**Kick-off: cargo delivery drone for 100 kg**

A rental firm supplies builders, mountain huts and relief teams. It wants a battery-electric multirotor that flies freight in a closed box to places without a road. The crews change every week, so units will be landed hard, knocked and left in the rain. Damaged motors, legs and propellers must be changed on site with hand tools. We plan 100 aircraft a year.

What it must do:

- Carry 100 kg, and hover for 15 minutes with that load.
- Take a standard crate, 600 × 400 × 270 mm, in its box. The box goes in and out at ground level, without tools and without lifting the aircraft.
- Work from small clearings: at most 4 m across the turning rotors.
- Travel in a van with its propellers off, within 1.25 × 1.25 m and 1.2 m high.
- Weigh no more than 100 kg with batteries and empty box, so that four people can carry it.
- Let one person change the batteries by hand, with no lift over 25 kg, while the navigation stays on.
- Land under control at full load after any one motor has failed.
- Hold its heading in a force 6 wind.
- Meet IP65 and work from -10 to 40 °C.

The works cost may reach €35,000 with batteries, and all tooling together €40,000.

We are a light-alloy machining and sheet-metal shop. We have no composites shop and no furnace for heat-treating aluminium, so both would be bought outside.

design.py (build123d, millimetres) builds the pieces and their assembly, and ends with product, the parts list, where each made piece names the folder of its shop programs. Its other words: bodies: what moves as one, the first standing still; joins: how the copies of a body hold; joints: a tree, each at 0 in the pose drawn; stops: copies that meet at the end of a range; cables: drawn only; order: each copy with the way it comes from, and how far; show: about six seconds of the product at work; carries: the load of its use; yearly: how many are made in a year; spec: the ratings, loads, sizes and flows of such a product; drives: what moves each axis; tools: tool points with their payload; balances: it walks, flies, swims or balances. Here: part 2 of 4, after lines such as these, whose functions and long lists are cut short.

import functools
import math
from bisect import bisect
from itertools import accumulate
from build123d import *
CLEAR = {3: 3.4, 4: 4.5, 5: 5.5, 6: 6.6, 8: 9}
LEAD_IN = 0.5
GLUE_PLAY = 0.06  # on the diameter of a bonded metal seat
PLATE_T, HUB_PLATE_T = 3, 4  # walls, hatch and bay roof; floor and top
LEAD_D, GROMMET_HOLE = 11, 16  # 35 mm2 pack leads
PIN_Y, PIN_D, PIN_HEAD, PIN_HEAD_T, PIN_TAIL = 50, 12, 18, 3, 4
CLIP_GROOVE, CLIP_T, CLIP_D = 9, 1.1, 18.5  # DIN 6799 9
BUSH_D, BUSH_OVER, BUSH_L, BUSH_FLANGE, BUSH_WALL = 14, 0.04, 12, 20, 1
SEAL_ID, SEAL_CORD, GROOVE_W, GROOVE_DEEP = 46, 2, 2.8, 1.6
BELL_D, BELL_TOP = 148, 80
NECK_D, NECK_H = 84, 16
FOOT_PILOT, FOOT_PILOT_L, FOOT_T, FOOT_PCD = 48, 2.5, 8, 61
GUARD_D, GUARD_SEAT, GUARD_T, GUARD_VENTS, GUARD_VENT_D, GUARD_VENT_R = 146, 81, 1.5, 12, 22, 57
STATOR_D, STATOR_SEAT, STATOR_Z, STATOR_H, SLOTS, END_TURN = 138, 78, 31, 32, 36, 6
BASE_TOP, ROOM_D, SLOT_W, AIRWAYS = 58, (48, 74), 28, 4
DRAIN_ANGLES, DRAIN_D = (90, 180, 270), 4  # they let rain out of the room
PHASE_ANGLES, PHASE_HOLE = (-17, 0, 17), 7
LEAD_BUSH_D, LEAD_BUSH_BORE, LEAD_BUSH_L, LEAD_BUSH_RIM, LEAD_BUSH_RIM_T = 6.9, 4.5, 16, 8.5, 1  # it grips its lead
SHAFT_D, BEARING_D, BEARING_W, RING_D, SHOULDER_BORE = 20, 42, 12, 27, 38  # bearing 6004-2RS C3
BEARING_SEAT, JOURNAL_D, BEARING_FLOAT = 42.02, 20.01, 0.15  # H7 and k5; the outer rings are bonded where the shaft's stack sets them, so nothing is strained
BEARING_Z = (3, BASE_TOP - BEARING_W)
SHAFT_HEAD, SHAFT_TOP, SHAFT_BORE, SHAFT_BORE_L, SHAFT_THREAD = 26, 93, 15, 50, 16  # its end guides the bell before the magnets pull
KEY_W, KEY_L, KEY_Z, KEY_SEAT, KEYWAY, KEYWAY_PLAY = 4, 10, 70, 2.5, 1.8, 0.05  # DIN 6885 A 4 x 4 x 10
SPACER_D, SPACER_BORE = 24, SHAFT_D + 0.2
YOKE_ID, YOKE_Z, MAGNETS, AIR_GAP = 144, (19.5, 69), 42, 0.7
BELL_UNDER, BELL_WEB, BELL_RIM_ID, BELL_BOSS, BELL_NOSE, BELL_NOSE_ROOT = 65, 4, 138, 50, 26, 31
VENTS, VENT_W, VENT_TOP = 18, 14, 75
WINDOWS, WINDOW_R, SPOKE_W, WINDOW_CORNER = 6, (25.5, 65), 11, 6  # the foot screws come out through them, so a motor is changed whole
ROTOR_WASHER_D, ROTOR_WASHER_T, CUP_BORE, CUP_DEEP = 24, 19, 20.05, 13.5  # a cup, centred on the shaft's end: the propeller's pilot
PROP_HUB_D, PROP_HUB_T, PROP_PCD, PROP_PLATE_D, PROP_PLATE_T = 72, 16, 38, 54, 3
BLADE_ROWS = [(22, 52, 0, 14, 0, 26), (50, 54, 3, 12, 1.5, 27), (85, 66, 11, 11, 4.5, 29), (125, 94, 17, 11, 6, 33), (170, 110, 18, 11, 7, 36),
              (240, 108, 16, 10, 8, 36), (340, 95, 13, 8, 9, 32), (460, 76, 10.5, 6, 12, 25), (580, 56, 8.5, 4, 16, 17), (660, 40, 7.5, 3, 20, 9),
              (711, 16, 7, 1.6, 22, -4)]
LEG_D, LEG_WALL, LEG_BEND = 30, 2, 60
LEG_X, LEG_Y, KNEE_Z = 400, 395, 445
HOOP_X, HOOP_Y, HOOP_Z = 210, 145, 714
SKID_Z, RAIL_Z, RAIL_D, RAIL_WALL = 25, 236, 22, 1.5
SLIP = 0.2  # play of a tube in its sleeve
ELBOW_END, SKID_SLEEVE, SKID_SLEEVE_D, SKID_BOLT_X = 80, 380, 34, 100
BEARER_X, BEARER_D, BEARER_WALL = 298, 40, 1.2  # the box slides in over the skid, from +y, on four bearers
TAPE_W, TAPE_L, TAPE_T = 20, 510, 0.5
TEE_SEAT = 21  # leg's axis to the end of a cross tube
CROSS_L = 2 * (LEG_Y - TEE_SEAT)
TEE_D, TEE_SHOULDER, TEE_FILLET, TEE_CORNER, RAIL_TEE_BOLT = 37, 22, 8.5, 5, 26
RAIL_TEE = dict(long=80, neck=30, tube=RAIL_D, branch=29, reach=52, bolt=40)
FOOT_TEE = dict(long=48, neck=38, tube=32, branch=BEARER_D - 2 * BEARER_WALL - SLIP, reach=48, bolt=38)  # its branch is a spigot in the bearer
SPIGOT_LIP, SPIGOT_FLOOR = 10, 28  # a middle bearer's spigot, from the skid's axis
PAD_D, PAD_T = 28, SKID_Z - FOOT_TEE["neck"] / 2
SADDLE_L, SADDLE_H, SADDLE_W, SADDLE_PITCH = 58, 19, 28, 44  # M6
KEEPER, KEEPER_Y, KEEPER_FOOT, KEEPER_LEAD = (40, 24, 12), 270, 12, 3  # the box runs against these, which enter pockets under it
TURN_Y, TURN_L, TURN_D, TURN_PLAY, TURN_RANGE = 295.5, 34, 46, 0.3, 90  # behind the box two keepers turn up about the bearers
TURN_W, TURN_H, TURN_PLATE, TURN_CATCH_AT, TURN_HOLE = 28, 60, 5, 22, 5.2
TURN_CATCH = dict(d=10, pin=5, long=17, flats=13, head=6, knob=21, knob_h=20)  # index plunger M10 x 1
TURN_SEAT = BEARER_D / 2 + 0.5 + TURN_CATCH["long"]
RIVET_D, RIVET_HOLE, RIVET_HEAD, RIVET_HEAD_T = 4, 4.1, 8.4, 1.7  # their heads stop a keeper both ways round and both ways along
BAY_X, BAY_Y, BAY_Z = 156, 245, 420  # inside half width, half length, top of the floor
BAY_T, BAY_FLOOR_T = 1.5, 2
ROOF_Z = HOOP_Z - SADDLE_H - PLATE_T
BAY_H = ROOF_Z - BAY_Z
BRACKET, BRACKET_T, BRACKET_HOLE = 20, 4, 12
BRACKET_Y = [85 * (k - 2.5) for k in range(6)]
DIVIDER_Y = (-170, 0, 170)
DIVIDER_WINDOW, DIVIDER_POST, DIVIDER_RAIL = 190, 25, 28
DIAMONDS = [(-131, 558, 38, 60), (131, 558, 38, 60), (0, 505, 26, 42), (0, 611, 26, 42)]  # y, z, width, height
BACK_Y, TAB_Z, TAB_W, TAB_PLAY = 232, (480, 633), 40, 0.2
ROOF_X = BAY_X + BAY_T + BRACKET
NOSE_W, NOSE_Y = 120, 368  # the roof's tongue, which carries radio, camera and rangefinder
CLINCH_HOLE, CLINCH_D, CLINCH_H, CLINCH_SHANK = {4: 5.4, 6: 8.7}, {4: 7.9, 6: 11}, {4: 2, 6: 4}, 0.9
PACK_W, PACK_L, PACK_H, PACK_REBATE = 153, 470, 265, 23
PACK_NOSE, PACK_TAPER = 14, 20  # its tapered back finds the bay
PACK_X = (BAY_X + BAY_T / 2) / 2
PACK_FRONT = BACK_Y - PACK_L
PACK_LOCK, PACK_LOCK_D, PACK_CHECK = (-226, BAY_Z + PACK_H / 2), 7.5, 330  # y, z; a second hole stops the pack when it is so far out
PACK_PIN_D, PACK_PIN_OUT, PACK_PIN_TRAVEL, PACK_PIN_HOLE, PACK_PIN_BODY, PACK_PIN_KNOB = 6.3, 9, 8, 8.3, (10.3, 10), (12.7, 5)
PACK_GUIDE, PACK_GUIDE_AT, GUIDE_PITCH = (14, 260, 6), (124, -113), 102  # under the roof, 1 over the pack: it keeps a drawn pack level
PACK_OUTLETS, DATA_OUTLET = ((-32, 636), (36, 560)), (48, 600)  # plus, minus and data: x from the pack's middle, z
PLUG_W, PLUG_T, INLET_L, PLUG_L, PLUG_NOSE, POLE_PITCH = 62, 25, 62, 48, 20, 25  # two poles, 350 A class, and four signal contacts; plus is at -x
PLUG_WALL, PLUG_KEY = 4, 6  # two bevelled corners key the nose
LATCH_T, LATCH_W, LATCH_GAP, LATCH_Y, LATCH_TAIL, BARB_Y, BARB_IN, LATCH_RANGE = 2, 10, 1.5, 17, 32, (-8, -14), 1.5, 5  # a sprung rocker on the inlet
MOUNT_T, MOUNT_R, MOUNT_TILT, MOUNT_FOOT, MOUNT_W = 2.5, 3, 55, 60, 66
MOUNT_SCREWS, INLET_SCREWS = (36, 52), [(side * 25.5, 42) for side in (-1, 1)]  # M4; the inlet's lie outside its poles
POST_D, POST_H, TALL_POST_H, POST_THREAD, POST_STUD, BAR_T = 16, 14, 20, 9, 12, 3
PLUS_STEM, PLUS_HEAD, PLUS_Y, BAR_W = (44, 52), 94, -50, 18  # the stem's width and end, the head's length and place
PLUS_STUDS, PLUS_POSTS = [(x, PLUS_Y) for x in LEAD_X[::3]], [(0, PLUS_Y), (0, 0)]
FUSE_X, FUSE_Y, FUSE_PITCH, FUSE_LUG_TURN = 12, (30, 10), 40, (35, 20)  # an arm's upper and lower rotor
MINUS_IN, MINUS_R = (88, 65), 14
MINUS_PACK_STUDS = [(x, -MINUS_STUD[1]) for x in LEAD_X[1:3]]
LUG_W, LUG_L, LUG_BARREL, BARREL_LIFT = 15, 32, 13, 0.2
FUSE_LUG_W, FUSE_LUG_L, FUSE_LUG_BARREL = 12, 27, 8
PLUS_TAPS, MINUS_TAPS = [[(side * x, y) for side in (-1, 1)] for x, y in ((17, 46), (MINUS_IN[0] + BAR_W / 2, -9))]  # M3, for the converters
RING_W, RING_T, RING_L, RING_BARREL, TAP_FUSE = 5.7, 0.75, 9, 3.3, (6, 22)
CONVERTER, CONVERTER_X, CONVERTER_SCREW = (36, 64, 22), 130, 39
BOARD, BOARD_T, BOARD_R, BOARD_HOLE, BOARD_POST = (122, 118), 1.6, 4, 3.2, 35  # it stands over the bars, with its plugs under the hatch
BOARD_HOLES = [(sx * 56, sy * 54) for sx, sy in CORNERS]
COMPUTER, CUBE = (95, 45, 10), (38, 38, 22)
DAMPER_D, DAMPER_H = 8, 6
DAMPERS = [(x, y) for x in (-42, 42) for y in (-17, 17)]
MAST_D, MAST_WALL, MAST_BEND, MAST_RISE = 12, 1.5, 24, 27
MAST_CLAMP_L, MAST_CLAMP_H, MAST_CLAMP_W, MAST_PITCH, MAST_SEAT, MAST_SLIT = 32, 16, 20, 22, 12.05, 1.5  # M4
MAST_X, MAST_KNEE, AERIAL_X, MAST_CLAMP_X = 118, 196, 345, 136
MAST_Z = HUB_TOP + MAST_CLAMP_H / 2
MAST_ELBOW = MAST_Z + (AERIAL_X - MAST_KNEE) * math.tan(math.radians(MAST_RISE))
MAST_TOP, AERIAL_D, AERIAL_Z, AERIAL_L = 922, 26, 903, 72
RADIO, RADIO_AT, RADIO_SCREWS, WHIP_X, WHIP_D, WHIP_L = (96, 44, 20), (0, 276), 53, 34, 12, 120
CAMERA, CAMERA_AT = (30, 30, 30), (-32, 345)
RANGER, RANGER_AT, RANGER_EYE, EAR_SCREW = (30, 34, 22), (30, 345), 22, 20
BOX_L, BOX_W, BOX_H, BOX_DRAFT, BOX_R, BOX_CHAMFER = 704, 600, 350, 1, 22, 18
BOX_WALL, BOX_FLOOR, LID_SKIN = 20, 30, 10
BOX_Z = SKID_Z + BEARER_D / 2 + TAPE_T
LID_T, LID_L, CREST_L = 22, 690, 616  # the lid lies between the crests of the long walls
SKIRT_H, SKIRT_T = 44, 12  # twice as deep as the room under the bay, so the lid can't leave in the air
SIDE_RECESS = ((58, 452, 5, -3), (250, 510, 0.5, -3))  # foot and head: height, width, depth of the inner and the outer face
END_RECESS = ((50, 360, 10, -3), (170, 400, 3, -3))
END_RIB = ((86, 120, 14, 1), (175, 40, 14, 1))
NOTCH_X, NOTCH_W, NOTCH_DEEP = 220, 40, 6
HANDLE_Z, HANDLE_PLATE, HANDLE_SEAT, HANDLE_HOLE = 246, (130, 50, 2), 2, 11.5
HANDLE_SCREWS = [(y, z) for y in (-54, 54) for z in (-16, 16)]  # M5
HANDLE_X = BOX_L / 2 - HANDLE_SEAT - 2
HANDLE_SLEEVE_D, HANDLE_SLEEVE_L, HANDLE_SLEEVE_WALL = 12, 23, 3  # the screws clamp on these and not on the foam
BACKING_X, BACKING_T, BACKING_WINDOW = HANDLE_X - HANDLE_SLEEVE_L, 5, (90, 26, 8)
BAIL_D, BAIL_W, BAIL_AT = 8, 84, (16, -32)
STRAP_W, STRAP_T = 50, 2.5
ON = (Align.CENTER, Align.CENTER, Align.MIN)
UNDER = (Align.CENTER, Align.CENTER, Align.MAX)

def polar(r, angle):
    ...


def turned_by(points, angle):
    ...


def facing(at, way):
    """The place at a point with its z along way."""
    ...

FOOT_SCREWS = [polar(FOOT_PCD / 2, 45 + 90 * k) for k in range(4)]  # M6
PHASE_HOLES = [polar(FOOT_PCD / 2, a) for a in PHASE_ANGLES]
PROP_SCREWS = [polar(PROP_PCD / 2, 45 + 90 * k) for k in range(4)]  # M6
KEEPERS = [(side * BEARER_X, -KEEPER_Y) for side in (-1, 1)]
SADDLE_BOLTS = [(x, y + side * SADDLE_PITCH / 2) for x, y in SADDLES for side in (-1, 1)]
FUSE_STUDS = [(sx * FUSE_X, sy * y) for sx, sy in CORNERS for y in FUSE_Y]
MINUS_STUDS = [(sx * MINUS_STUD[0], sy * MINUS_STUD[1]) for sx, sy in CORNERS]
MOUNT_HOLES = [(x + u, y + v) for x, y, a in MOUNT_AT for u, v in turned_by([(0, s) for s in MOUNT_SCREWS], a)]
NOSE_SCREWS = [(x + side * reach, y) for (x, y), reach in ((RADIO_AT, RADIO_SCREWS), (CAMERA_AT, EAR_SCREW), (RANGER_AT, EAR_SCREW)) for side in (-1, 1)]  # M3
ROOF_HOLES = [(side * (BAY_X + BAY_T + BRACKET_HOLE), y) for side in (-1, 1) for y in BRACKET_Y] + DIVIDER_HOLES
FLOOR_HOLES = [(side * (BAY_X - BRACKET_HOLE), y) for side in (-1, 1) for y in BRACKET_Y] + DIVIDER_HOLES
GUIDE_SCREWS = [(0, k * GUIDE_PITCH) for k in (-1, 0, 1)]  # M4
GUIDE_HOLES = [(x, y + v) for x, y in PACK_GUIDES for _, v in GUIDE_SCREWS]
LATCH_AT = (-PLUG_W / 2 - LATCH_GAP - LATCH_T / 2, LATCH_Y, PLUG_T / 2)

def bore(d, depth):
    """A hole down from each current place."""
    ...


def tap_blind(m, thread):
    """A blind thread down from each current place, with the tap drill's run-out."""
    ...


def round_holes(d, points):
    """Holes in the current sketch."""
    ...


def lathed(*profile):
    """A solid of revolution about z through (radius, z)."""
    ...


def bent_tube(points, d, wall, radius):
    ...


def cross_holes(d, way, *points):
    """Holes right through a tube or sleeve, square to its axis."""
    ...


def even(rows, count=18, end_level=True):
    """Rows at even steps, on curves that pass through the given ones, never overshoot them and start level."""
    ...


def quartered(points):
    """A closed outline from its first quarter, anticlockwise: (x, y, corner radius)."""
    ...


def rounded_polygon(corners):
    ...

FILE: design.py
# ---------------------------------------------------------------- motor and propeller

BASE_OUTSIDE = [(FOOT_PILOT / 2 - 0.03 - LEAD_IN, -FOOT_PILOT_L), (FOOT_PILOT / 2 - 0.03, LEAD_IN - FOOT_PILOT_L), (FOOT_PILOT / 2 - 0.03, 0), (NECK_D / 2, 0), (NECK_D / 2, NECK_H),
                ((GUARD_SEAT - GLUE_PLAY) / 2, NECK_H), ((GUARD_SEAT - GLUE_PLAY) / 2, STATOR_Z), ((STATOR_SEAT - GLUE_PLAY) / 2, STATOR_Z),
                ((STATOR_SEAT - GLUE_PLAY) / 2, BASE_TOP - LEAD_IN), ((STATOR_SEAT - GLUE_PLAY) / 2 - LEAD_IN, BASE_TOP)]
BASE_INSIDE = [(BEARING_SEAT / 2 + LEAD_IN, BASE_TOP), (BEARING_SEAT / 2, BASE_TOP - LEAD_IN), (BEARING_SEAT / 2, BEARING_Z[1]), (SHOULDER_BORE / 2, BEARING_Z[1]),
               *[(d / 2, BEARING_Z[0] + BEARING_W + BEARING_FLOAT) for d in (SHOULDER_BORE, BEARING_SEAT)], (BEARING_SEAT / 2, LEAD_IN - FOOT_PILOT_L),
               (BEARING_SEAT / 2 + LEAD_IN, -FOOT_PILOT_L)]
DRAINS = [((*polar(NECK_D / 2, a), FOOT_T + DRAIN_D / 2 - 0.5), (*polar(1, a), 0)) for a in DRAIN_ANGLES]


def make_motor_base():
    with BuildPart() as base:
        add(lathed(*BASE_OUTSIDE, *BASE_INSIDE))
        with BuildSketch(Plane.XY.offset(FOOT_T)):
            Circle(ROOM_D[1] / 2)
            Circle(ROOM_D[0] / 2, mode=Mode.SUBTRACT)
        extrude(amount=BASE_TOP, mode=Mode.SUBTRACT)
        with Locations((0, 0, NECK_H + GUARD_T)), PolarLocations(FOOT_PCD / 2, AIRWAYS):  # ways for air and the phase leads
            Box(NECK_D, SLOT_W, BASE_TOP, align=(Align.MIN, Align.CENTER, Align.MIN), mode=Mode.SUBTRACT)
        with Locations(*[facing(at, way) for at, way in DRAINS]):
            bore(DRAIN_D, (NECK_D - ROOM_D[1]) / 2 + 1)
        with Locations((0, 0, FOOT_T)):
            with Locations(*FOOT_SCREWS):
                bore(CLEAR[6], FOOT_T)
            with Locations(*PHASE_HOLES):
                bore(PHASE_HOLE, FOOT_T)
    return base.part


def make_motor_guard():
    with BuildPart() as guard:
        with BuildSketch():
            Circle(GUARD_D / 2)
            round_holes(GUARD_SEAT + 0.2, [(0, 0)])
            round_holes(GUARD_VENT_D, [polar(GUARD_VENT_R, 360 * (k + 0.5) / GUARD_VENTS) for k in range(GUARD_VENTS)])
        extrude(amount=GUARD_T)
    return guard.part


def make_motor_stator():
    with BuildPart() as stator:
        with BuildSketch(Plane.XY.offset(STATOR_Z)):
            Circle(STATOR_D / 2)
            Circle(STATOR_SEAT / 2, mode=Mode.SUBTRACT)
            with PolarLocations(STATOR_D / 2, SLOTS, start_angle=180 / SLOTS):
                Rectangle(6, 2.5, mode=Mode.SUBTRACT)
        extrude(amount=STATOR_H)
        with BuildSketch(Plane.XY.offset(STATOR_Z - END_TURN)):  # the coils
            with PolarLocations(STATOR_D / 2 - 12, SLOTS):
                Rectangle(17, 7.5)
        extrude(amount=STATOR_H + 2 * END_TURN)
        with Locations((STATOR_D / 2 - 13, 0, STATOR_Z - END_TURN + 1)):  # where the phase leads leave
            Box(10, SLOT_W - 2, 7.5, align=UNDER)
    return stator.part


def make_magnet_ring():
    with BuildPart() as ring:
        with BuildSketch(Plane.XY.offset(YOKE_Z[0])):
            Circle(BELL_D / 2)
            Circle(YOKE_ID / 2, mode=Mode.SUBTRACT)
        extrude(amount=YOKE_Z[1] - YOKE_Z[0])
        with BuildSketch(Plane.XY.offset(STATOR_Z - 1)):
            with PolarLocations(STATOR_D / 2 + AIR_GAP, MAGNETS):
                Rectangle(3, 9, align=(Align.MIN, Align.CENTER))
        extrude(amount=STATOR_H + 2)
    return ring.part


BELL_OUTSIDE = [(BELL_NOSE / 2, BASE_TOP), (BELL_NOSE_ROOT / 2, BELL_UNDER), ((YOKE_ID - GLUE_PLAY) / 2 - LEAD_IN, BELL_UNDER), ((YOKE_ID - GLUE_PLAY) / 2, BELL_UNDER + LEAD_IN),
                ((YOKE_ID - GLUE_PLAY) / 2, YOKE_Z[1]), (BELL_D / 2, YOKE_Z[1]), (BELL_D / 2, BELL_TOP - 2), (BELL_D / 2 - 2, BELL_TOP)]
BELL_INSIDE = [(JOURNAL_D / 2 + 0.015, BELL_TOP), (JOURNAL_D / 2 + 0.015, BASE_TOP + LEAD_IN), (JOURNAL_D / 2 + 0.015 + LEAD_IN, BASE_TOP)]


def bell_windows():
    with BuildSketch() as windows:
        Circle(WINDOW_R[1])
        Circle(WINDOW_R[0], mode=Mode.SUBTRACT)
        with PolarLocations(WINDOW_R[1] / 2, WINDOWS):
            Rectangle(WINDOW_R[1] + 4, SPOKE_W, mode=Mode.SUBTRACT)
        fillet(windows.vertices(), WINDOW_CORNER)
    return windows.sketch


def make_rotor_bell():
    with BuildPart() as bell:
        add(lathed(*BELL_OUTSIDE, *BELL_INSIDE))
        with BuildSketch(Plane.XY.offset(BELL_UNDER)):
            Circle(BELL_RIM_ID / 2)
            Circle(BELL_BOSS / 2, mode=Mode.SUBTRACT)
        extrude(amount=BELL_TOP - BELL_WEB - BELL_UNDER, mode=Mode.SUBTRACT)
        with BuildSketch(Plane.XY.offset(BELL_UNDER)):  # the rim's teeth are the cooling fan
            with PolarLocations(BELL_RIM_ID / 2, VENTS):
                Rectangle(16, VENT_W)
        extrude(amount=VENT_TOP - BELL_UNDER, mode=Mode.SUBTRACT)
        extrude(Pos(0, 0, BELL_TOP) * bell_windows(), amount=-BELL_WEB, mode=Mode.SUBTRACT)
        with Locations(*[(x, y, BELL_TOP) for x, y in PROP_SCREWS]):
            bore(6, BELL_TOP - BELL_UNDER)
        with BuildSketch(Plane.XY.offset(BASE_TOP)):
            Rectangle(SHAFT_D / 2 + KEYWAY, KEY_W + KEYWAY_PLAY, align=(Align.MIN, Align.CENTER))
        extrude(amount=BELL_TOP - BASE_TOP, mode=Mode.SUBTRACT)
    return bell.part


SHAFT_OUTSIDE = [(SHAFT_HEAD / 2, 0.5), (SHAFT_HEAD / 2, BEARING_Z[0]), (JOURNAL_D / 2, BEARING_Z[0]), (JOURNAL_D / 2, SHAFT_TOP - LEAD_IN), (JOURNAL_D / 2 - LEAD_IN, SHAFT_TOP)]


def make_phase_lead_bush():
    """It lines a lead's way through the motor's foot and the pod's deck."""
    return lathed((LEAD_BUSH_BORE / 2, -LEAD_BUSH_L), (LEAD_BUSH_D / 2, -LEAD_BUSH_L), (LEAD_BUSH_D / 2, 0), (LEAD_BUSH_RIM / 2, 0), (LEAD_BUSH_RIM / 2, LEAD_BUSH_RIM_T),
                  (LEAD_BUSH_BORE / 2, LEAD_BUSH_RIM_T))


KEY_BED = Plane((SHAFT_D / 2 - KEY_SEAT, 0, KEY_Z), x_dir=(0, 0, 1), z_dir=(1, 0, 0))


def make_motor_shaft():
    with BuildPart() as shaft:
        add(lathed((0, SHAFT_OUTSIDE[0][1]), *SHAFT_OUTSIDE, (0, SHAFT_TOP)))
        with Locations(facing((0, 0, SHAFT_OUTSIDE[0][1]), (0, 0, -1))):
            bore(SHAFT_BORE, SHAFT_BORE_L)
        with Locations((0, 0, SHAFT_TOP)):
            tap_blind(8, SHAFT_THREAD)
        with BuildSketch(KEY_BED):
            SlotOverall(KEY_L, KEY_W)
        extrude(amount=KEY_W, mode=Mode.SUBTRACT)
    return shaft.part


def make_shaft_key():
    with BuildPart() as key:
        with BuildSketch():
            SlotOverall(KEY_L, KEY_W)
        extrude(amount=KEY_W)
        chamfer(key.edges().filter_by(Plane.XY), 0.2)
    return key.part


def ring(d, bore_d, high):
    with BuildPart() as part:
        Cylinder(d / 2, high, align=ON)
        Cylinder(bore_d / 2, high, align=ON, mode=Mode.SUBTRACT)
    return part.part


SPACER_L = BEARING_Z[1] - BEARING_Z[0] - BEARING_W


def make_bearing_spacer():
    return ring(SPACER_D, SPACER_BORE, SPACER_L)


WASHER_OUTSIDE = [(ROTOR_WASHER_D / 2 - 0.05, 0), (ROTOR_WASHER_D / 2 - 0.05, ROTOR_WASHER_T - LEAD_IN), (ROTOR_WASHER_D / 2 - 0.05 - LEAD_IN, ROTOR_WASHER_T)]
WASHER_INSIDE = [(CUP_BORE / 2 + 0.3, 0), (CUP_BORE / 2, 0.3), (CUP_BORE / 2, CUP_DEEP)]


def make_rotor_washer():
    return lathed(*WASHER_OUTSIDE, (CLEAR[8] / 2, ROTOR_WASHER_T), (CLEAR[8] / 2, CUP_DEEP), *WASHER_INSIDE[::-1])


def make_propeller_plate():
    with BuildPart() as plate:
        with BuildSketch():
            Circle(PROP_PLATE_D / 2)
            round_holes(ROTOR_WASHER_D + 0.5, [(0, 0)])
            round_holes(CLEAR[6], PROP_SCREWS)
        extrude(amount=PROP_PLATE_T)
    return plate.part


def aerofoil(r, chord, angle, thick, high, lead):
    """A blade's section at radius r, its back and its face; the leading edge is toward +y."""
    camber, edges = 0.03 * chord * min(angle / 10, 1), []
    for side in (1, -1):
        points = []
        for k in range(9):
            s = (1 - math.cos(k * math.pi / 8)) / 2
            fat = side * math.sin(k * math.pi / 8) * (1.15 - 0.45 * s) * thick / 2
            y, z = turned_by([(-s * chord, fat + 4 * camber * s * (1 - s))], angle)[0]
            points.append((r, lead + y, high + z))
        edges.append(Edge.make_spline(points, parameters=list(range(9))))
    return Wire(edges)


@functools.cache
def make_propeller_ccw():
    """One piece, two blades; the hub's middle plane is z = 0, and it lifts when it turns anticlockwise from above."""
    blade = Solid.make_loft([aerofoil(*row) for row in even(BLADE_ROWS, 24, end_level=False)])
    with BuildPart() as propeller:
        Cylinder(PROP_HUB_D / 2, PROP_HUB_T)
        with PolarLocations(0, 2):
            add(blade)
        with Locations((0, 0, PROP_HUB_T / 2)):
            bore(ROTOR_WASHER_D, PROP_HUB_T)
            with Locations(*PROP_SCREWS):
                bore(CLEAR[6] - 0.4, PROP_HUB_T)
    return propeller.part


def make_propeller_cw():
    return mirror(make_propeller_ccw(), Plane.XZ)


# ---------------------------------------------------------------- cage

HOOP_PATH = [(side * x, -y, z) for side in (-1, 1) for x, y, z in [(LEG_X, LEG_Y, RAIL_Z + 0.5), (LEG_X, LEG_Y, KNEE_Z), (HOOP_X, HOOP_Y, HOOP_Z)][::-side]]
HOOP_BOLTS = [(side * LEG_X, -LEG_Y, RAIL_Z + RAIL_TEE_BOLT) for side in (-1, 1)]
ELBOW_PATH = [(LEG_X, 0, RAIL_Z - 0.5), (LEG_X, 0, SKID_Z), (ELBOW_END, 0, SKID_Z)]
MAST_PATH = [(MAST_X, 0, MAST_Z), (MAST_KNEE, 0, MAST_Z), (AERIAL_X, 0, MAST_ELBOW), (AERIAL_X, 0, MAST_TOP)]


def make_leg_hoop():
    with BuildPart() as hoop:
        add(bent_tube(HOOP_PATH, LEG_D, LEG_WALL, LEG_BEND))
        cross_holes(CLEAR[5], (0, 1, 0), *HOOP_BOLTS)
    return hoop.part


def make_leg_elbow():
    with BuildPart() as elbow:
        add(bent_tube(ELBOW_PATH, LEG_D, LEG_WALL, LEG_BEND))
        cross_holes(CLEAR[5], (0, 1, 0), (LEG_X, 0, RAIL_Z - RAIL_TEE_BOLT), (SKID_BOLT_X, 0, SKID_Z), (BEARER_X, 0, SKID_Z))
    return elbow.part


def straight_tube(d, wall, length, bolt):
    """Along x, with a hole for an M5 cross bolt along z at each end."""
    with BuildPart() as tube:
        with Locations(Plane.YZ):
            Cylinder(d / 2, length)
            Cylinder(d / 2 - wall, length, mode=Mode.SUBTRACT)
        cross_holes(CLEAR[5], (0, 0, 1), (-bolt, 0, 0), (bolt, 0, 0))
    return tube.part


SKID_TUBE = (SKID_SLEEVE_D, (SKID_SLEEVE_D - LEG_D - SLIP) / 2, SKID_SLEEVE, SKID_BOLT_X)
BEARER_TUBE = (BEARER_D, BEARER_WALL, 2 * (LEG_Y - TEE_SHOULDER) - 1, LEG_Y - FOOT_TEE["bolt"])
RIVETS = [(TURN_Y + TURN_L / 2, -TURN_RANGE / 2)] + [(TURN_Y + TURN_L / 2 + side * (TURN_L + RIVET_HEAD + TURN_PLAY) / 2, 90) for side in (-1, 1)]  # along, and round from the top
RIVET_SEATS = [facing((x, *polar(BEARER_D / 2, a)), (0, *polar(1, a))) for x, a in RIVETS]
RAIL_TUBE = (RAIL_D, RAIL_WALL, CROSS_L - 1, LEG_Y - RAIL_TEE["bolt"])


def make_skid_sleeve():
    return straight_tube(*SKID_TUBE)


def make_bearer():
    """y is up. The holes of a turn keeper are at its +x end."""
    with BuildPart() as bearer:
        add(straight_tube(*BEARER_TUBE))
        for way in ((0, 1, 0), (0, 0, 1)):
            cross_holes(TURN_HOLE, way, (TURN_Y + TURN_CATCH_AT, 0, 0))
        with Locations(*RIVET_SEATS):
            bore(RIVET_HOLE, 2 * BEARER_WALL)
    return bearer.part


def make_slide_tape():
    """It lies on the crown of a bearer, in the bearer's coordinates."""
    with BuildPart() as tape:
        with BuildSketch(Plane.YZ):
            Circle(BEARER_D / 2 + TAPE_T)
            Circle(BEARER_D / 2, mode=Mode.SUBTRACT)
            Rectangle(BEARER_D, TAPE_W, align=(Align.MIN, Align.CENTER), mode=Mode.INTERSECT)
        extrude(amount=TAPE_L / 2, both=True)
    return tape.part


SPIGOT_OUTSIDE = [(FOOT_TEE["branch"] / 2 - LEAD_IN, FOOT_TEE["reach"]), (FOOT_TEE["branch"] / 2, FOOT_TEE["reach"] - LEAD_IN), (FOOT_TEE["branch"] / 2, SPIGOT_LIP)]


def make_bearer_spigot():
    """It is coped to the skid's sleeve, which lies along x, and drawn onto it by the sleeve's bolt."""
    with BuildPart() as spigot:
        add(lathed((0, FOOT_TEE["reach"]), *SPIGOT_OUTSIDE, (0, SPIGOT_LIP)))
        with Locations((0, 0, FOOT_TEE["reach"])):
            bore(FOOT_TEE["tube"], FOOT_TEE["reach"] - SPIGOT_FLOOR)
            bore(5, FOOT_TEE["reach"])
        cross_holes(SKID_SLEEVE_D, (1, 0, 0), (0, 0, 0))
        cross_holes(CLEAR[5], (1, 0, 0), (0, 0, FOOT_TEE["bolt"]))
    return spigot.part


def make_side_rail():
    return straight_tube(*RAIL_TUBE)


def tee_neck(neck, reach):
    """A tee's middle, seen along its sleeve: round with fillets to a narrow branch, or square if it is wider than the sleeve."""
    with BuildSketch() as plan:
        if neck < TEE_D:
            Circle(TEE_D / 2)
            Rectangle(neck, reach, align=(Align.CENTER, Align.MIN))
            fillet([v for v in plan.vertices() if abs(abs(v.X) - neck / 2) < 0.01 and v.Y < TEE_D / 2], TEE_FILLET)
        else:
            with Locations((0, -neck / 2)):
                Rectangle(neck, reach + neck / 2, align=(Align.CENTER, Align.MIN))
            fillet(plan.vertices().group_by(Axis.Y)[0], TEE_CORNER)
    return plan.sketch


def tee(long, neck, tube, branch, reach, bolt):
    """The sleeve lies along z, the branch points to +y."""
    with BuildPart() as part:
        Cylinder(TEE_D / 2, long)
        extrude(tee_neck(neck, TEE_SHOULDER), amount=neck / 2, both=True)
        with Locations(facing((0, reach, 0), (0, 1, 0))):
            Cylinder(branch / 2, reach - TEE_SHOULDER, align=UNDER)
            bore(tube + SLIP, reach - TEE_SEAT)
        Cylinder((LEG_D + SLIP) / 2, long, mode=Mode.SUBTRACT)
    return part.part


def make_rail_tee():
    with BuildPart() as part:
        add(tee(**RAIL_TEE))
        cross_holes(CLEAR[5], (0, 0, 1), (0, RAIL_TEE["bolt"], 0))
        cross_holes(CLEAR[5], (0, 1, 0), (0, 0, -RAIL_TEE_BOLT), (0, 0, RAIL_TEE_BOLT))
    return part.part


def make_foot_tee():
    with BuildPart() as part:
        add(tee(**FOOT_TEE))
        cross_holes(CLEAR[5], (0, 1, 0), (0, 0, 0))
        cross_holes(CLEAR[5], (0, 0, 1), (0, FOOT_TEE["bolt"], 0))
    return part.part


def make_foot_pad():
    return rod(PAD_D, PAD_T)


def make_leg_saddle():
    """Half of a split block: the tube lies along z, the half's back toward -y."""
    with BuildPart() as half:
        with BuildSketch():
            with Locations((0, -SADDLE_H)):
                Rectangle(SADDLE_L, SADDLE_H, align=(Align.CENTER, Align.MIN))
            Circle((LEG_D + SLIP) / 2, mode=Mode.SUBTRACT)
        extrude(amount=SADDLE_W / 2, both=True)
        cross_holes(CLEAR[6], (0, 1, 0), (-SADDLE_PITCH / 2, 0, 0), (SADDLE_PITCH / 2, 0, 0))
    return half.part


def make_box_keeper():
    """It sits on a bearer, which lies along z; y is up."""
    wide, long, high = KEEPER
    with BuildPart() as keeper:
        with BuildSketch() as side:
            with Locations((0, KEEPER_FOOT)):
                Rectangle(wide, BOX_Z - SKID_Z + high - KEEPER_FOOT, align=(Align.CENTER, Align.MIN))
            chamfer(side.vertices().group_by(Axis.Y)[-1], KEEPER_LEAD)
            Circle((BEARER_D + SLIP) / 2, mode=Mode.SUBTRACT)
        extrude(amount=long / 2, both=True)
    return keeper.part


def turn_keeper_section():
    """An open collar with a lug on +y. Turned down, it has its opening up and nothing over the bearer."""
    with BuildSketch() as side:
        Circle(TURN_D / 2)
        Rectangle(TURN_W, TURN_H, align=(Align.CENTER, Align.MIN))
        fillet([v for v in side.vertices() if abs(abs(v.X) - TURN_W / 2) < 0.01 and v.Y > 1], 6.5)
        Circle((BEARER_D + TURN_PLAY) / 2, mode=Mode.SUBTRACT)
        jaws = [Vector(polar(r, way * TURN_RANGE / 2)) + Vector(polar(RIVET_HEAD / 2, way * (TURN_RANGE / 2 + 90))) for way in (-1, 1) for r in (TURN_D / 4, TURN_D)[::-way]]
        Polygon(*jaws, align=None, mode=Mode.SUBTRACT)
    return side.sketch


def make_turn_keeper():
    """Its face, which stands behind the box, is z = 0."""
    with BuildPart() as keeper:
        extrude(turn_keeper_section(), amount=TURN_L, dir=(0, 0, 1))
        with Locations((0, TURN_SEAT, TURN_PLATE)):
            Box(TURN_D, TURN_H, TURN_L, align=(Align.CENTER, Align.MIN, Align.MIN), mode=Mode.SUBTRACT)
        with Locations(facing((0, TURN_SEAT, TURN_CATCH_AT), (0, 1, 0))):
            bore(TURN_CATCH["d"], TURN_SEAT)
    return keeper.part


def make_mast_clamp():
    """A slit collar; the mast lies along z."""
    with BuildPart() as clamp:
        with BuildSketch():
            RectangleRounded(MAST_CLAMP_L, MAST_CLAMP_H, 2)
            Circle(MAST_SEAT / 2, mode=Mode.SUBTRACT)
            Rectangle(MAST_CLAMP_L, MAST_SLIT, align=(Align.MIN, Align.CENTER), mode=Mode.SUBTRACT)
        extrude(amount=MAST_CLAMP_W / 2, both=True)
        cross_holes(CLEAR[4], (0, 1, 0), (-MAST_PITCH / 2, 0, 0), (MAST_PITCH / 2, 0, 0))
    return clamp.part


def make_aerial_mast():
    return bent_tube(MAST_PATH, MAST_D, MAST_WALL, MAST_BEND)


# ---------------------------------------------------------------- battery bay

def make_bay_roof():
    with BuildPart() as plate:
        with BuildSketch() as plan:
            RectangleRounded(2 * ROOF_X, 2 * BAY_Y, 6)
            RectangleRounded(NOSE_W, NOSE_Y, 8, align=(Align.CENTER, Align.MIN))
            fillet([v for v in plan.vertices() if abs(abs(v.X) - NOSE_W / 2) < 0.01 and abs(v.Y - BAY_Y) < 0.01], 15)
            with GridLocations(140, 0, 2, 1):  # lightening
                RectangleRounded(92, 205, 25, mode=Mode.SUBTRACT)
            round_holes(CLEAR[4], ROOF_HOLES + MOUNT_HOLES + GUIDE_HOLES)
            round_holes(CLINCH_HOLE[6], SADDLE_BOLTS)
            round_holes(3, NOSE_SCREWS)
            round_holes(WHIP_D + 3, [(RADIO_AT[0] + side * WHIP_X, RADIO_AT[1]) for side in (-1, 1)])
            round_holes(RANGER_EYE + 2, [RANGER_AT])
        extrude(amount=PLATE_T)
    return plate.part


def make_bay_floor():
    with BuildPart() as plate:
        with BuildSketch():
            RectangleRounded(2 * (BAY_X + BAY_T), 2 * BAY_Y, 3)
            with GridLocations(2 * PACK_X, 155, 2, 3):
                RectangleRounded(84, 132, 15, mode=Mode.SUBTRACT)
            round_holes(CLEAR[4], FLOOR_HOLES)
        extrude(amount=BAY_FLOOR_T)
    return plate.part

def make_bay_side():
    """x runs along the bay; y is the height over the floor of the field."""
    with BuildPart() as plate:
        with BuildSketch():
            with Locations((0, BAY_Z + BAY_H / 2)):
                RectangleRounded(2 * BAY_Y, BAY_H, 2)
            for y, z, wide, high in DIAMONDS:
                with Locations((y, z)):
                    add(rounded_polygon([(wide / 2, 0, 3), (0, high / 2, 2), (-wide / 2, 0, 3), (0, -high / 2, 2)]), mode=Mode.SUBTRACT)
            round_holes(CLEAR[4], [(y, z) for y in BRACKET_Y for z in (BAY_Z + BRACKET_HOLE, ROOF_Z - BRACKET_HOLE)])
            round_holes(PACK_PIN_HOLE, [PACK_LOCK])
            with Locations(*[(BACK_Y + BAY_T / 2, z) for z in TAB_Z]):
                Rectangle(BAY_T + TAB_PLAY, TAB_W + TAB_PLAY, mode=Mode.SUBTRACT)
        extrude(amount=BAY_T)
    return plate.part


def make_bay_divider():
    with BuildPart() as plate:
        with BuildSketch():
            with Locations(((BACK_Y - 0.5 - BAY_Y) / 2, BAY_Z + BAY_H / 2)):
                RectangleRounded(BACK_Y - 0.5 + BAY_Y, BAY_H, 2)
                with GridLocations(DIVIDER_WINDOW + DIVIDER_POST, 0, 2, 1):
                    RectangleRounded(DIVIDER_WINDOW, BAY_H - 2 * DIVIDER_RAIL, 25, mode=Mode.SUBTRACT)
            round_holes(CLEAR[4], [(y, z) for y in DIVIDER_Y for z in (BAY_Z + BRACKET_HOLE, ROOF_Z - BRACKET_HOLE)])
        extrude(amount=BAY_T)
    return plate.part


def make_bay_back():
    with BuildPart() as plate:
        with BuildSketch():
            with Locations((0, BAY_Z + BAY_H / 2)):
                RectangleRounded(2 * BAY_X - TAB_PLAY, BAY_H - TAB_PLAY, 2)
                with GridLocations(2 * PACK_X, 0, 2, 1):
                    RectangleRounded(112, BAY_H - 70, 25, mode=Mode.SUBTRACT)
            with Locations(*[(0, z) for z in TAB_Z]):
                with GridLocations(2 * BAY_X - 4, 0, 2, 1):
                    Rectangle(2 * BAY_T + 4, TAB_W)
        extrude(amount=BAY_T)
    return plate.part


def make_bay_bracket():
    """Stock angle along z, its corner on the axis."""
    with BuildPart() as bracket:
        with BuildSketch():
            Polygon((0, 0), (BRACKET, 0), (BRACKET, BRACKET_T), (BRACKET_T, BRACKET_T), (BRACKET_T, BRACKET), (0, BRACKET), align=None)
        extrude(amount=BRACKET / 2, both=True)
        cross_holes(4, (0, 1, 0), (BRACKET_HOLE, 0, 0))
        cross_holes(4, (1, 0, 0), (0, BRACKET_HOLE, 0))
    return bracket.part


def make_pack_guide():
    with BuildPart() as guide:
        with BuildSketch():
            RectangleRounded(*PACK_GUIDE[:2], 3)
            round_holes(4, GUIDE_SCREWS)
        extrude(amount=PACK_GUIDE[2])
    return guide.part


INLET_FACE = Plane((0, 0, 0), x_dir=(1, 0, 0), z_dir=(0, *polar(1, 90 + MOUNT_TILT)))  # the mount's sloping face; its y runs up the slope
MOUNT_SETBACK = (MOUNT_R + MOUNT_T) / math.tan(math.radians(MOUNT_TILT / 2))


def make_inlet_mount():
    """Bent sheet: the foot lies on z = 0 and runs to +y from the bend."""
    inner = polar(MOUNT_T / math.sin(math.radians(MOUNT_TILT / 2)), MOUNT_TILT / 2)
    tip = Vector(polar(INLET_L, MOUNT_TILT))
    with BuildPart() as mount:
        with BuildSketch(Plane.YZ) as side:
            Polygon((0, 0), (MOUNT_FOOT, 0), (MOUNT_FOOT, MOUNT_T), inner, tip + Vector(polar(MOUNT_T, MOUNT_TILT - 90)), tip, align=None)
            fillet(side.vertices().sort_by_distance((*inner, 0))[0], MOUNT_R)
            fillet(side.vertices().sort_by_distance((0, 0, 0))[0], MOUNT_R + MOUNT_T)
        extrude(amount=MOUNT_W / 2, both=True)
        with Locations(*[(0, y, MOUNT_T) for y in MOUNT_SCREWS]):
            bore(CLINCH_HOLE[4], MOUNT_T)
        with Locations(INLET_FACE), Locations(*INLET_SCREWS):
            bore(CLINCH_HOLE[4], MOUNT_T)
    return mount.part


def plug_nose():
    """The nose's section, which enters one way up only."""
    with BuildSketch(Plane.XZ) as nose:
        with Locations((0, PLUG_T / 2)):
            Rectangle(PLUG_W - 2 * PLUG_WALL, PLUG_T - 2 * PLUG_WALL)
        chamfer(nose.vertices().group_by(Axis.Y)[-1], PLUG_KEY)
    return nose.sketch


def make_pack_inlet():
    """The aircraft's half of the pack connector; its mouth is at y = 0, its back lies on z = 0."""
    with BuildPart() as inlet:
        Box(PLUG_W, INLET_L, PLUG_T, align=(Align.CENTER, Align.MIN, Align.MIN))
        fillet(inlet.edges().filter_by(Axis.Y), 3)
        extrude(plug_nose(), amount=PLUG_NOSE + 0.5, dir=(0, 1, 0), mode=Mode.SUBTRACT)
        with Locations(LATCH_AT):  # the latch's pin between two ears
            Cylinder(1, LATCH_W + 2)
            with Locations(*[(0, 0, side * (LATCH_W / 2 + 1.1)) for side in (-1, 1)]):
                Box(6, 6, 2)
        with Locations(*[(x, y, PLUG_T) for x, y in INLET_SCREWS]):
            bore(CLEAR[4], PLUG_T)
    return inlet.part


def make_inlet_latch():
    """A thumb on its tail lifts the barb out of the plug; the plug's edge lifts it by its ramp."""
    inner = -PLUG_W / 2 - LATCH_GAP
    with BuildPart() as latch:
        with BuildSketch(Plane.XY.offset(PLUG_T / 2)):
            Polygon((inner, LATCH_TAIL), (inner - LATCH_T, LATCH_TAIL), (inner - LATCH_T, BARB_Y[1]), (inner, BARB_Y[1]), (BARB_IN - PLUG_W / 2, BARB_Y[0]), (inner, BARB_Y[0]), align=None)
            with Locations(LATCH_AT[:2]):
                Circle(2.2)
                Circle(1.05, mode=Mode.SUBTRACT)
        extrude(amount=LATCH_W / 2, both=True)
    return latch.part


def make_pack_plug():
    with BuildPart() as plug:
        Box(PLUG_W, PLUG_L, PLUG_T, align=(Align.CENTER, Align.MAX, Align.MIN))
        fillet(plug.edges().filter_by(Axis.Y), 3)
        with Locations((0, -PLUG_L / 2, PLUG_T)), GridLocations(0, 7, 1, 4):  # grip
            Box(PLUG_W - 14, 3, 2, mode=Mode.SUBTRACT)
        extrude(plug_nose(), amount=PLUG_NOSE, dir=(0, 1, 0))
        with Locations((-PLUG_W / 2, sum(BARB_Y) / 2, PLUG_T / 2)):  # the latch's window
            Box(2 * BARB_IN + 1, BARB_Y[0] - BARB_Y[1] + 0.6, LATCH_W + 1, mode=Mode.SUBTRACT)
    return plug.part


def make_battery_pack():
    """It stands on z = 0 with its front at y = 0."""
    with BuildPart() as pack:
        for wide, high in ((PACK_W, PACK_H - 2 * PACK_REBATE), (PACK_W - 2 * PACK_REBATE, PACK_H)):
            with BuildSketch(Plane.XZ.offset(PACK_NOSE - PACK_L)) as case, Locations((0, PACK_H / 2)):
                RectangleRounded(wide, high, 6)
            extrude(amount=PACK_L - PACK_NOSE)
            extrude(case.sketch, amount=-PACK_NOSE, taper=PACK_TAPER)
        with BuildSketch(Plane.XZ):  # the front panel
            with Locations((0, PACK_H / 2)):
                RectangleRounded(PACK_W - 20, PACK_H - 2 * PACK_REBATE - 16, 6)
            with Locations(*[(x, z - BAY_Z) for x, z in (*PACK_OUTLETS, DATA_OUTLET)]):
                Circle(LEAD_D, mode=Mode.SUBTRACT)
        extrude(amount=-3, mode=Mode.SUBTRACT)
        with BuildSketch(Plane.YZ):  # carrying strap
            with BuildLine():
                FilletPolyline((2, 8), (-20, 40), (-20, PACK_H - 70), (2, PACK_H - 8), radius=30)
                offset(amount=1.5)
            make_face()
        extrude(amount=13, both=True)
        with Locations(*[facing((side * PACK_W / 2, PACK_LOCK[0] - PACK_FRONT + out, PACK_H / 2), (side, 0, 0)) for side in (-1, 1) for out in (0, PACK_CHECK)]):
            bore(PACK_LOCK_D, 12)
    return pack.part


# ---------------------------------------------------------------- power and avionics

def make_plus_bar():
    wide, end = PLUS_STEM
    with BuildPart() as bar:
        with BuildSketch() as plan:
            with Locations((0, PLUS_Y)):
                Rectangle(wide, end - PLUS_Y, align=(Align.CENTER, Align.MIN))
                Rectangle(PLUS_HEAD, BAR_W)
            fillet(plan.vertices(), 4)
            round_holes(CLEAR[6], PLUS_POSTS)
            round_holes(CLINCH_HOLE[6], FUSE_STUDS + PLUS_STUDS)
            round_holes(3, PLUS_TAPS)
        extrude(amount=BAR_T)
    return bar.part


def make_minus_bar():
    x, y = MINUS_IN
    with BuildPart() as bar:
        with BuildSketch():
            RectangleRounded(2 * (x + BAR_W), 2 * (y + BAR_W), MINUS_R + BAR_W)
            RectangleRounded(2 * x, 2 * y, MINUS_R, mode=Mode.SUBTRACT)
            round_holes(CLEAR[6], MINUS_STUDS)
            round_holes(CLINCH_HOLE[6], MINUS_PACK_STUDS)
            round_holes(3, MINUS_TAPS)
        extrude(amount=BAR_T)
    return bar.part


def make_insulator_post(high):
    with BuildPart() as post:
        with BuildSketch():
            RegularPolygon(POST_D / 2, 6, major_radius=False)
        extrude(amount=high)
        Cylinder(3, POST_STUD, align=UNDER)
        with Locations((0, 0, high)):
            bore(6, POST_THREAD)
    return post.part


def crimp_lug(wide, thick, hole, long, barrel):
    """The lead leaves along +x."""
    with BuildPart() as lug:
        with BuildSketch():
            Circle(wide / 2)
            Rectangle(long / 2, wide, align=(Align.MIN, Align.CENTER))
            round_holes(hole, [(0, 0)])
        extrude(amount=thick)
        with Locations(facing((long, 0, barrel / 2 + BARREL_LIFT), (1, 0, 0))):
            Cylinder(barrel / 2, 0.53 * long, align=UNDER)
    return lug.part


def make_cable_lug():
    return crimp_lug(LUG_W, BAR_T, 6.4, LUG_L, LUG_BARREL)


def make_fuse_lug():
    return crimp_lug(FUSE_LUG_W, BAR_T, 6.4, FUSE_LUG_L, FUSE_LUG_BARREL)


def make_ring_terminal():
    return crimp_lug(RING_W, RING_T, 3.2, RING_L, RING_BARREL)


def make_converter_fuse():
    with BuildPart() as fuse:
        add(make_ring_terminal())
        with Locations(facing((RING_L, 0, RING_BARREL / 2 + BARREL_LIFT), (1, 0, 0))):
            Cylinder(TAP_FUSE[0] / 2, TAP_FUSE[1], align=ON)
    return fuse.part


def make_fuse():
    with BuildPart() as fuse:
        with BuildSketch():
            SlotCenterToCenter(FUSE_PITCH, 13)
            round_holes(6.4, [(-FUSE_PITCH / 2, 0), (FUSE_PITCH / 2, 0)])
        extrude(amount=1)
        with Locations((0, 0, 1)):
            Box(17, 15, 8)
    return fuse.part


def eared_case(size, reach, screw):
    """A sealed module that stands on z = 0, with an ear each side along x."""
    with BuildPart() as case:
        Box(*size, align=ON)
        fillet(case.edges().filter_by(Axis.Z), 3)
        with BuildSketch():
            SlotCenterToCenter(2 * reach, 2.6 * screw)
            round_holes(CLEAR[screw], [(-reach, 0), (reach, 0)])
        extrude(amount=screw)
    return case.part


def make_converter():
    wide, long, high = CONVERTER
    with BuildPart() as case:
        add(eared_case((long, wide, high), CONVERTER_SCREW, 4))
        with Locations((0, 0, high)), GridLocations(0, 6, 1, 5):
            Box(long, 3, 8, mode=Mode.SUBTRACT)
    return case.part


def make_signal_board():
    with BuildPart() as board:
        with BuildSketch():
            RectangleRounded(*BOARD, BOARD_R)
            round_holes(BOARD_HOLE, BOARD_HOLES)
        extrude(amount=BOARD_T)
    return board.part


def stud_post(d, high, stud, hexagon):
    """An M3 post with a stud below and a tapped hole above."""
    with BuildPart() as post:
        with BuildSketch():
            RegularPolygon(d / 2, 6, major_radius=False) if hexagon else Circle(d / 2)
        extrude(amount=high)
        Cylinder(1.5, stud, align=UNDER)
        with Locations((0, 0, high)):
            bore(3, min(high - 2, 8))
    return post.part


def make_board_standoff():
    return stud_post(5.5, BOARD_POST, 4, True)


def make_damper():
    return stud_post(DAMPER_D, DAMPER_H, 4, False)


def make_computer_carrier():
    with BuildPart() as carrier:
        Box(*COMPUTER, align=ON)
        fillet(carrier.edges().filter_by(Axis.Z), 4)
        with Locations(*[(x, y, COMPUTER[2]) for x, y in DAMPERS]):
            bore(CLEAR[3], COMPUTER[2])
            bore(6.5, COMPUTER[2] - 3)
    return carrier.part


def make_flight_computer():
    with BuildPart() as cube:
        Box(*CUBE, align=ON)
        chamfer(cube.edges().filter_by(Axis.Z), 3)
        chamfer(cube.edges().group_by(Axis.Z)[-1], 1.5)
    return cube.part


def make_satellite_aerial():
    with BuildPart() as aerial:
        Cylinder(AERIAL_D / 2, AERIAL_L, align=ON)
        fillet(aerial.edges().group_by(Axis.Z)[-1], 4)
        chamfer(aerial.edges().group_by(Axis.Z)[0], 3)
        Cylinder(MAST_D / 2 + 0.05, MAST_TOP - AERIAL_Z, align=ON, mode=Mode.SUBTRACT)
    return aerial.part


def make_radio():
    with BuildPart() as radio:
        add(eared_case(RADIO, RADIO_SCREWS, 3))
        with GridLocations(2 * WHIP_X, 0, 2, 1):
            Cylinder(WHIP_D / 2, WHIP_L, align=UNDER)
    return radio.part


def make_camera():
    with BuildPart() as camera:
        add(eared_case(CAMERA, EAR_SCREW, 3))
        with Locations(facing((0, CAMERA[1] / 2, CAMERA[2] / 2), (0, 1, 0))):
            Cylinder(9, 12, align=ON)
    return camera.part


def make_rangefinder():
    with BuildPart() as ranger:
        add(eared_case(RANGER, EAR_SCREW, 3))
        Cylinder(RANGER_EYE / 2, PLATE_T + 2, align=UNDER)
    return ranger.part


def grommet(hole, bore_d):
    """It fills a hole in a plate that lies from z = 0 to PLATE_T."""
    lip, bead = hole / 2 + 2.5, hole / 2 + (1 if hole > 12 else 0.8)
    return lathed((bore_d / 2, -2), (hole / 2 - 0.5, -2), (bead, -0.5), (bead, 0), (hole / 2, 0), (hole / 2, PLATE_T), (lip, PLATE_T), (lip, PLATE_T + 2), (bore_d / 2, PLATE_T + 2))


def panel_fitting(d, head, behind):
    """A threaded barrel whose head lies on the panel at z = 0."""
    with BuildPart() as fitting:
        Cylinder(d / 2 + 2, head, align=ON)
        chamfer(fitting.edges().group_by(Axis.Z)[-1], 1)
        Cylinder(d / 2, behind, align=UNDER)
    return fitting.part


# ---------------------------------------------------------------- freight box

BOX_LEAN = math.tan(math.radians(BOX_DRAFT))


def box_plan(z, inset=0):
    """The box's outline at a height over its underside, or that much inside it."""
    less = (BOX_H - z) * BOX_LEAN + inset
    return Pos(0, 0, z) * rounded_polygon(quartered([(BOX_L / 2 - less, BOX_W / 2 - less, max(BOX_R - inset / 2, 6))]))


def wall_panel(plane, foot, head):
    """A wedge on a wall of the box. foot and head: height, width, and how far its two faces lie under the wall's skin."""
    def rim(z, wide, deep, shallow):
        skin = -(BOX_H - z) * BOX_LEAN
        return Wire.make_polygon([plane.from_local_coords(p) for p in ((-wide / 2, z, skin - deep), (wide / 2, z, skin - deep), (wide / 2, z, skin - shallow), (-wide / 2, z, skin - shallow))])
    return Solid.make_loft([rim(*foot), rim(*head)], ruled=True)


BOX_ENDS = [Plane((side * BOX_L / 2, 0, 0), x_dir=(0, side, 0), z_dir=(side, 0, 0)) for side in (-1, 1)]
BOX_SIDES = [Plane((0, side * BOX_W / 2, 0), x_dir=(-side, 0, 0), z_dir=(0, side, 0)) for side in (-1, 1)]


def handle_holes():
    return [((side * HANDLE_X, y, HANDLE_Z + z), (side, 0, 0)) for side in (-1, 1) for y, z in HANDLE_SCREWS]


def lid_bed():
    """The room for the lid, and the corners beside the crests."""
    with BuildPart(mode=Mode.PRIVATE) as bed:
        with BuildSketch(Plane.XY.offset(BOX_H - LID_T)):
            Rectangle(2 * BOX_L, BOX_W - BOX_WALL)
            with GridLocations(CREST_L + LID_T + BOX_L, 0, 2, 1):
                Rectangle(BOX_L, 2 * BOX_W)
        extrude(amount=LID_T + 1, taper=-4)
    return bed.part


@functools.cache
def box_blank():
    """The box as moulded, in bead foam; it stands on z = 0."""
    with BuildPart() as box:
        loft([box_plan(0, BOX_CHAMFER), box_plan(BOX_CHAMFER), box_plan(BOX_H)], ruled=True)
        loft([box_plan(BOX_FLOOR, BOX_WALL), box_plan(BOX_H + 1, BOX_WALL)], ruled=True, mode=Mode.SUBTRACT)
        add(lid_bed(), mode=Mode.SUBTRACT)
        for plane in BOX_SIDES:
            add(wall_panel(plane, *SIDE_RECESS), mode=Mode.SUBTRACT)
        for plane in BOX_ENDS:
            add(wall_panel(plane, *END_RECESS), mode=Mode.SUBTRACT)
            add(wall_panel(plane, *END_RIB))
            for out, rim_gap in ((0, 3), (10, 3.5)):  # the handle's seat
                with BuildSketch(plane.offset(HANDLE_X + out - BOX_L / 2)), Locations((0, HANDLE_Z)):
                    RectangleRounded(HANDLE_PLATE[0] + 2 * rim_gap, HANDLE_PLATE[1] + 2 * rim_gap, 2 * rim_gap)
            loft(ruled=True, mode=Mode.SUBTRACT)
        with BuildSketch():  # ways for lashing straps
            with GridLocations(2 * NOTCH_X, 0, 2, 1):
                Rectangle(NOTCH_W, 2 * BOX_W)
        extrude(amount=NOTCH_DEEP, taper=20, mode=Mode.SUBTRACT)
        with BuildSketch(), Locations(*[(x, side * BOX_W / 2) for x, _ in KEEPERS for side in (-1, 1)]):  # open ways for the keepers, whichever side goes first
            RectangleRounded(KEEPER[0] + 8, BOX_W - 2 * KEEPER_Y + KEEPER[1] + 2, 3)
        extrude(amount=KEEPER[2] + 2, taper=3, mode=Mode.SUBTRACT)
        for side in (-1, 1):  # an upright land for each backing plate
            with BuildSketch(Plane.XZ):
                Polygon(*[(side * x, z) for x, z in ((BACKING_X, HANDLE_Z + 28), (BACKING_X, BOX_FLOOR - 1), (BACKING_X + 8, BOX_FLOOR - 1), (BACKING_X + 8, HANDLE_Z + 36))][::side], align=None)
            extrude(amount=HANDLE_PLATE[0] / 2 + 8, both=True)
    return box.part


def make_cargo_box():
    with BuildPart() as box:
        add(box_blank())
        with Locations(*[facing(at, way) for at, way in handle_holes()]):
            bore(HANDLE_HOLE, HANDLE_X - BACKING_X)
    return box.part


def box_mouth(inset):
    """The box's opening, or that much inside it, in the lid's coordinates."""
    return Pos(0, 0, LID_T - BOX_H) * box_plan(BOX_H - LID_T, BOX_WALL + inset)


def lid_hollow():
    with BuildPart(mode=Mode.PRIVATE) as hollow:
        extrude(box_mouth(SKIRT_T), amount=LID_T - LID_SKIN, taper=2)
    return hollow.part


def make_box_lid():
    """It lies on z = 0; the skirt below is a friction fit in the box."""
    with BuildPart() as lid:
        with BuildSketch():
            RectangleRounded(LID_L, BOX_W - BOX_WALL - 1, BOX_R)
        extrude(amount=LID_T, taper=3)
        chamfer(lid.edges().group_by(Axis.Z)[-1], 4)
        extrude(box_mouth(-0.3), amount=-SKIRT_H, taper=2)
        extrude(box_mouth(SKIRT_T), amount=-SKIRT_H, taper=-2, mode=Mode.SUBTRACT)
        add(lid_hollow(), mode=Mode.SUBTRACT)
    return lid.part


def make_chest_handle():
    """The plate's back lies on z = 0, y is up; the bail hangs out toward the rail."""
    out, drop = BAIL_AT
    with BuildPart() as handle:
        with BuildSketch():
            RectangleRounded(*HANDLE_PLATE[:2], 6)
            round_holes(CLEAR[5], HANDLE_SCREWS)
        extrude(amount=HANDLE_PLATE[2])
        with Locations(facing((0, 6, BAIL_D), (1, 0, 0))):
            Cylinder(BAIL_D - 1, BAIL_W + BAIL_D + 4)
        with BuildLine() as bail:
            FilletPolyline(*[(side * BAIL_W / 2, y, z) for side in (-1, 1) for y, z in [(6, BAIL_D), (drop, out)][::-side]], radius=10)
        with BuildSketch(Plane(bail.line @ 0, z_dir=bail.line % 0)):
            Circle(BAIL_D / 2)
        sweep(path=bail.line)
    return handle.part


def make_backing_plate():
    with BuildPart() as plate:
        with BuildSketch():
            RectangleRounded(*HANDLE_PLATE[:2], 6)
            RectangleRounded(*BACKING_WINDOW, mode=Mode.SUBTRACT)
            round_holes(5, HANDLE_SCREWS)
        extrude(amount=BACKING_T)
    return plate.part


def make_handle_sleeve():
    with BuildPart() as sleeve:
        Cylinder(HANDLE_SLEEVE_D / 2, HANDLE_SLEEVE_L)
        Cylinder(HANDLE_SLEEVE_D / 2 - HANDLE_SLEEVE_WALL, HANDLE_SLEEVE_L, mode=Mode.SUBTRACT)
    return sleeve.part


def make_lashing_strap():
    """A band round the side rail, which lies along z, and the handle's bail."""
    bail = Vector(HANDLE_X + BAIL_AT[0] - LEG_X, BOX_Z + HANDLE_Z + BAIL_AT[1] - RAIL_Z)
    heading, spread = math.degrees(math.atan2(bail.Y, bail.X)), math.degrees(math.acos((RAIL_D - BAIL_D) / 2 / bail.length))
    with BuildPart() as strap:
        with BuildSketch():
            for more, mode in ((STRAP_T, Mode.ADD), (0, Mode.SUBTRACT)):
                with BuildLine(mode=Mode.PRIVATE) as band:
                    on_rail = [polar(RAIL_D / 2 + more, heading + a) for a in (spread, 180, -spread)]
                    on_bail = [bail + Vector(polar(BAIL_D / 2 + more, heading + a)) for a in (-spread, 0, spread)]
                    ThreePointArc(*on_rail)
                    Line(on_rail[2], on_bail[0])
                    ThreePointArc(*on_bail)
                    Line(on_bail[2], on_rail[0])
                make_face(band.edges(), mode=mode)
        extrude(amount=STRAP_W / 2, both=True)
    return strap.part


# ---------------------------------------------------------------- standard parts

def cap_screw(m, length):
    """ISO 4762."""
    head = {4: 7, 5: 8.5, 6: 10, 8: 13}[m]
    with BuildPart() as screw:
        Cylinder(head / 2, m, align=ON)
        Cylinder(m / 2, length, align=UNDER)
        with BuildSketch(Plane.XY.offset(m)):
            RegularPolygon({4: 3, 5: 4, 6: 5, 8: 6}[m] / 2, 6, major_radius=False)
        extrude(amount=-0.55 * m, mode=Mode.SUBTRACT)
    return screw.part


@functools.cache
def button_screw(m, length):
    """ISO 7380."""
    head, high, key = {3: 5.7, 4: 7.6, 5: 9.5, 6: 10.5, 8: 14}[m], 0.55 * m, {3: 2, 4: 2.5, 5: 3, 6: 4, 8: 5}[m]
    with BuildPart() as screw:
        add(lathed((0, -length), (m / 2, -length), (m / 2, 0), (head / 2, 0), (head / 2, 0.2 * high), (0.39 * head, 0.7 * high), (0.62 * key, high), (0, high)))
        with BuildSketch(Plane.XY.offset(high)):
            RegularPolygon(key / 2, 6, major_radius=False)
        extrude(amount=-0.6 * high, mode=Mode.SUBTRACT)
    return screw.part


def hex_nut(m, flats, high, collar=0):
    with BuildPart() as nut:
        with BuildSketch():
            RegularPolygon(flats / 2, 6, major_radius=False)
        extrude(amount=high)
        if collar:
            Cylinder(0.47 * flats, high + collar, align=ON)
        Cylinder(m / 2, high + collar, align=ON, mode=Mode.SUBTRACT)
    return nut.part


def make_clinch_nut(m):
    return lathed((m / 2, -CLINCH_SHANK), (CLINCH_HOLE[m] / 2, -CLINCH_SHANK), (CLINCH_HOLE[m] / 2, 0), (CLINCH_D[m] / 2, 0), (CLINCH_D[m] / 2, CLINCH_H[m]), (m / 2, CLINCH_H[m]))


def make_hinge_bush():
    outside = (BUSH_D + BUSH_OVER) / 2
    return lathed((PIN_D / 2, BUSH_WALL), (PIN_D / 2, BUSH_WALL - BUSH_L), (outside, BUSH_WALL - BUSH_L), (outside, 0), (BUSH_FLANGE / 2, 0), (BUSH_FLANGE / 2, BUSH_WALL))


def make_pin_clip():
    with BuildPart() as clip:
        with BuildSketch():
            Circle(CLIP_D / 2)
            Circle(CLIP_GROOVE / 2, mode=Mode.SUBTRACT)
            Rectangle(CLIP_D, 0.85 * CLIP_GROOVE, align=(Align.MIN, Align.CENTER), mode=Mode.SUBTRACT)
        extrude(amount=CLIP_T)
    return clip.part


def make_face_seal():
    with BuildPart() as seal:
        Torus((SEAL_ID + SEAL_CORD) / 2, SEAL_CORD / 2)
    return seal.part


def rod(d, length):
    with BuildPart() as part:
        Cylinder(d / 2, length, align=ON)
    return part.part


def plunger_body(d, pin, long, flats, head, **_):
    """An index plunger's body; its hexagon bears on z = 0."""
    with BuildPart() as body:
        Cylinder(d / 2, long, align=UNDER)
        chamfer(body.edges().group_by(Axis.Z)[0], 0.6)
        with BuildSketch():
            RegularPolygon(flats / 2, 6, major_radius=False)
        extrude(amount=head)
        cross_holes(pin + 0.06, (0, 0, 1), (0, 0, 0))
    return body.part


def plunger_pin(pin, long, head, knob, knob_h, **_):
    """Its pin and knob. The pin stands out, and draws back, by its diameter."""
    low, r, tip = head + 0.3, knob / 2, -long - pin
    with BuildPart() as plunger:
        with BuildSketch(Plane.XZ):
            with BuildLine():
                neck = Spline((0.62 * r, low), (0.94 * r, low + 0.55 * knob_h), tangents=((-0.1, 1), (1, 0.9)))
                rim = ThreePointArc(neck @ 1, (r, low + 0.65 * knob_h), (0.93 * r, low + 0.76 * knob_h))
                top = Spline(rim @ 1, (0, low + knob_h), tangents=((-0.6, 0.5), (-1, 0)))
                Polyline(top @ 1, (0, tip), (pin / 2 - 0.3, tip), (pin / 2, tip + 0.3), (pin / 2, low), neck @ 0)
            make_face()
        revolve(axis=Axis.Z)
    return plunger.part


def make_pack_lock_body():
    """It is clinched into the sheet under z = 0."""
    (d, high), way = PACK_PIN_BODY, PACK_PIN_D / 2 + 0.05
    return lathed((way, 0.1 - BAY_T), (PACK_PIN_HOLE / 2, 0.1 - BAY_T), (PACK_PIN_HOLE / 2, 0), (d / 2, 0), (d / 2, high), (way, high))


def make_pack_lock_pin():
    (d, thick), low, r = PACK_PIN_KNOB, PACK_PIN_BODY[1] + 0.1, PACK_PIN_D / 2
    return lathed((0, -PACK_PIN_OUT), (r - 0.6, -PACK_PIN_OUT), (r, 0.6 - PACK_PIN_OUT), (r, low), (d / 2, low), (d / 2, low + thick - 1), (d / 2 - 1, low + thick), (0, low + thick))
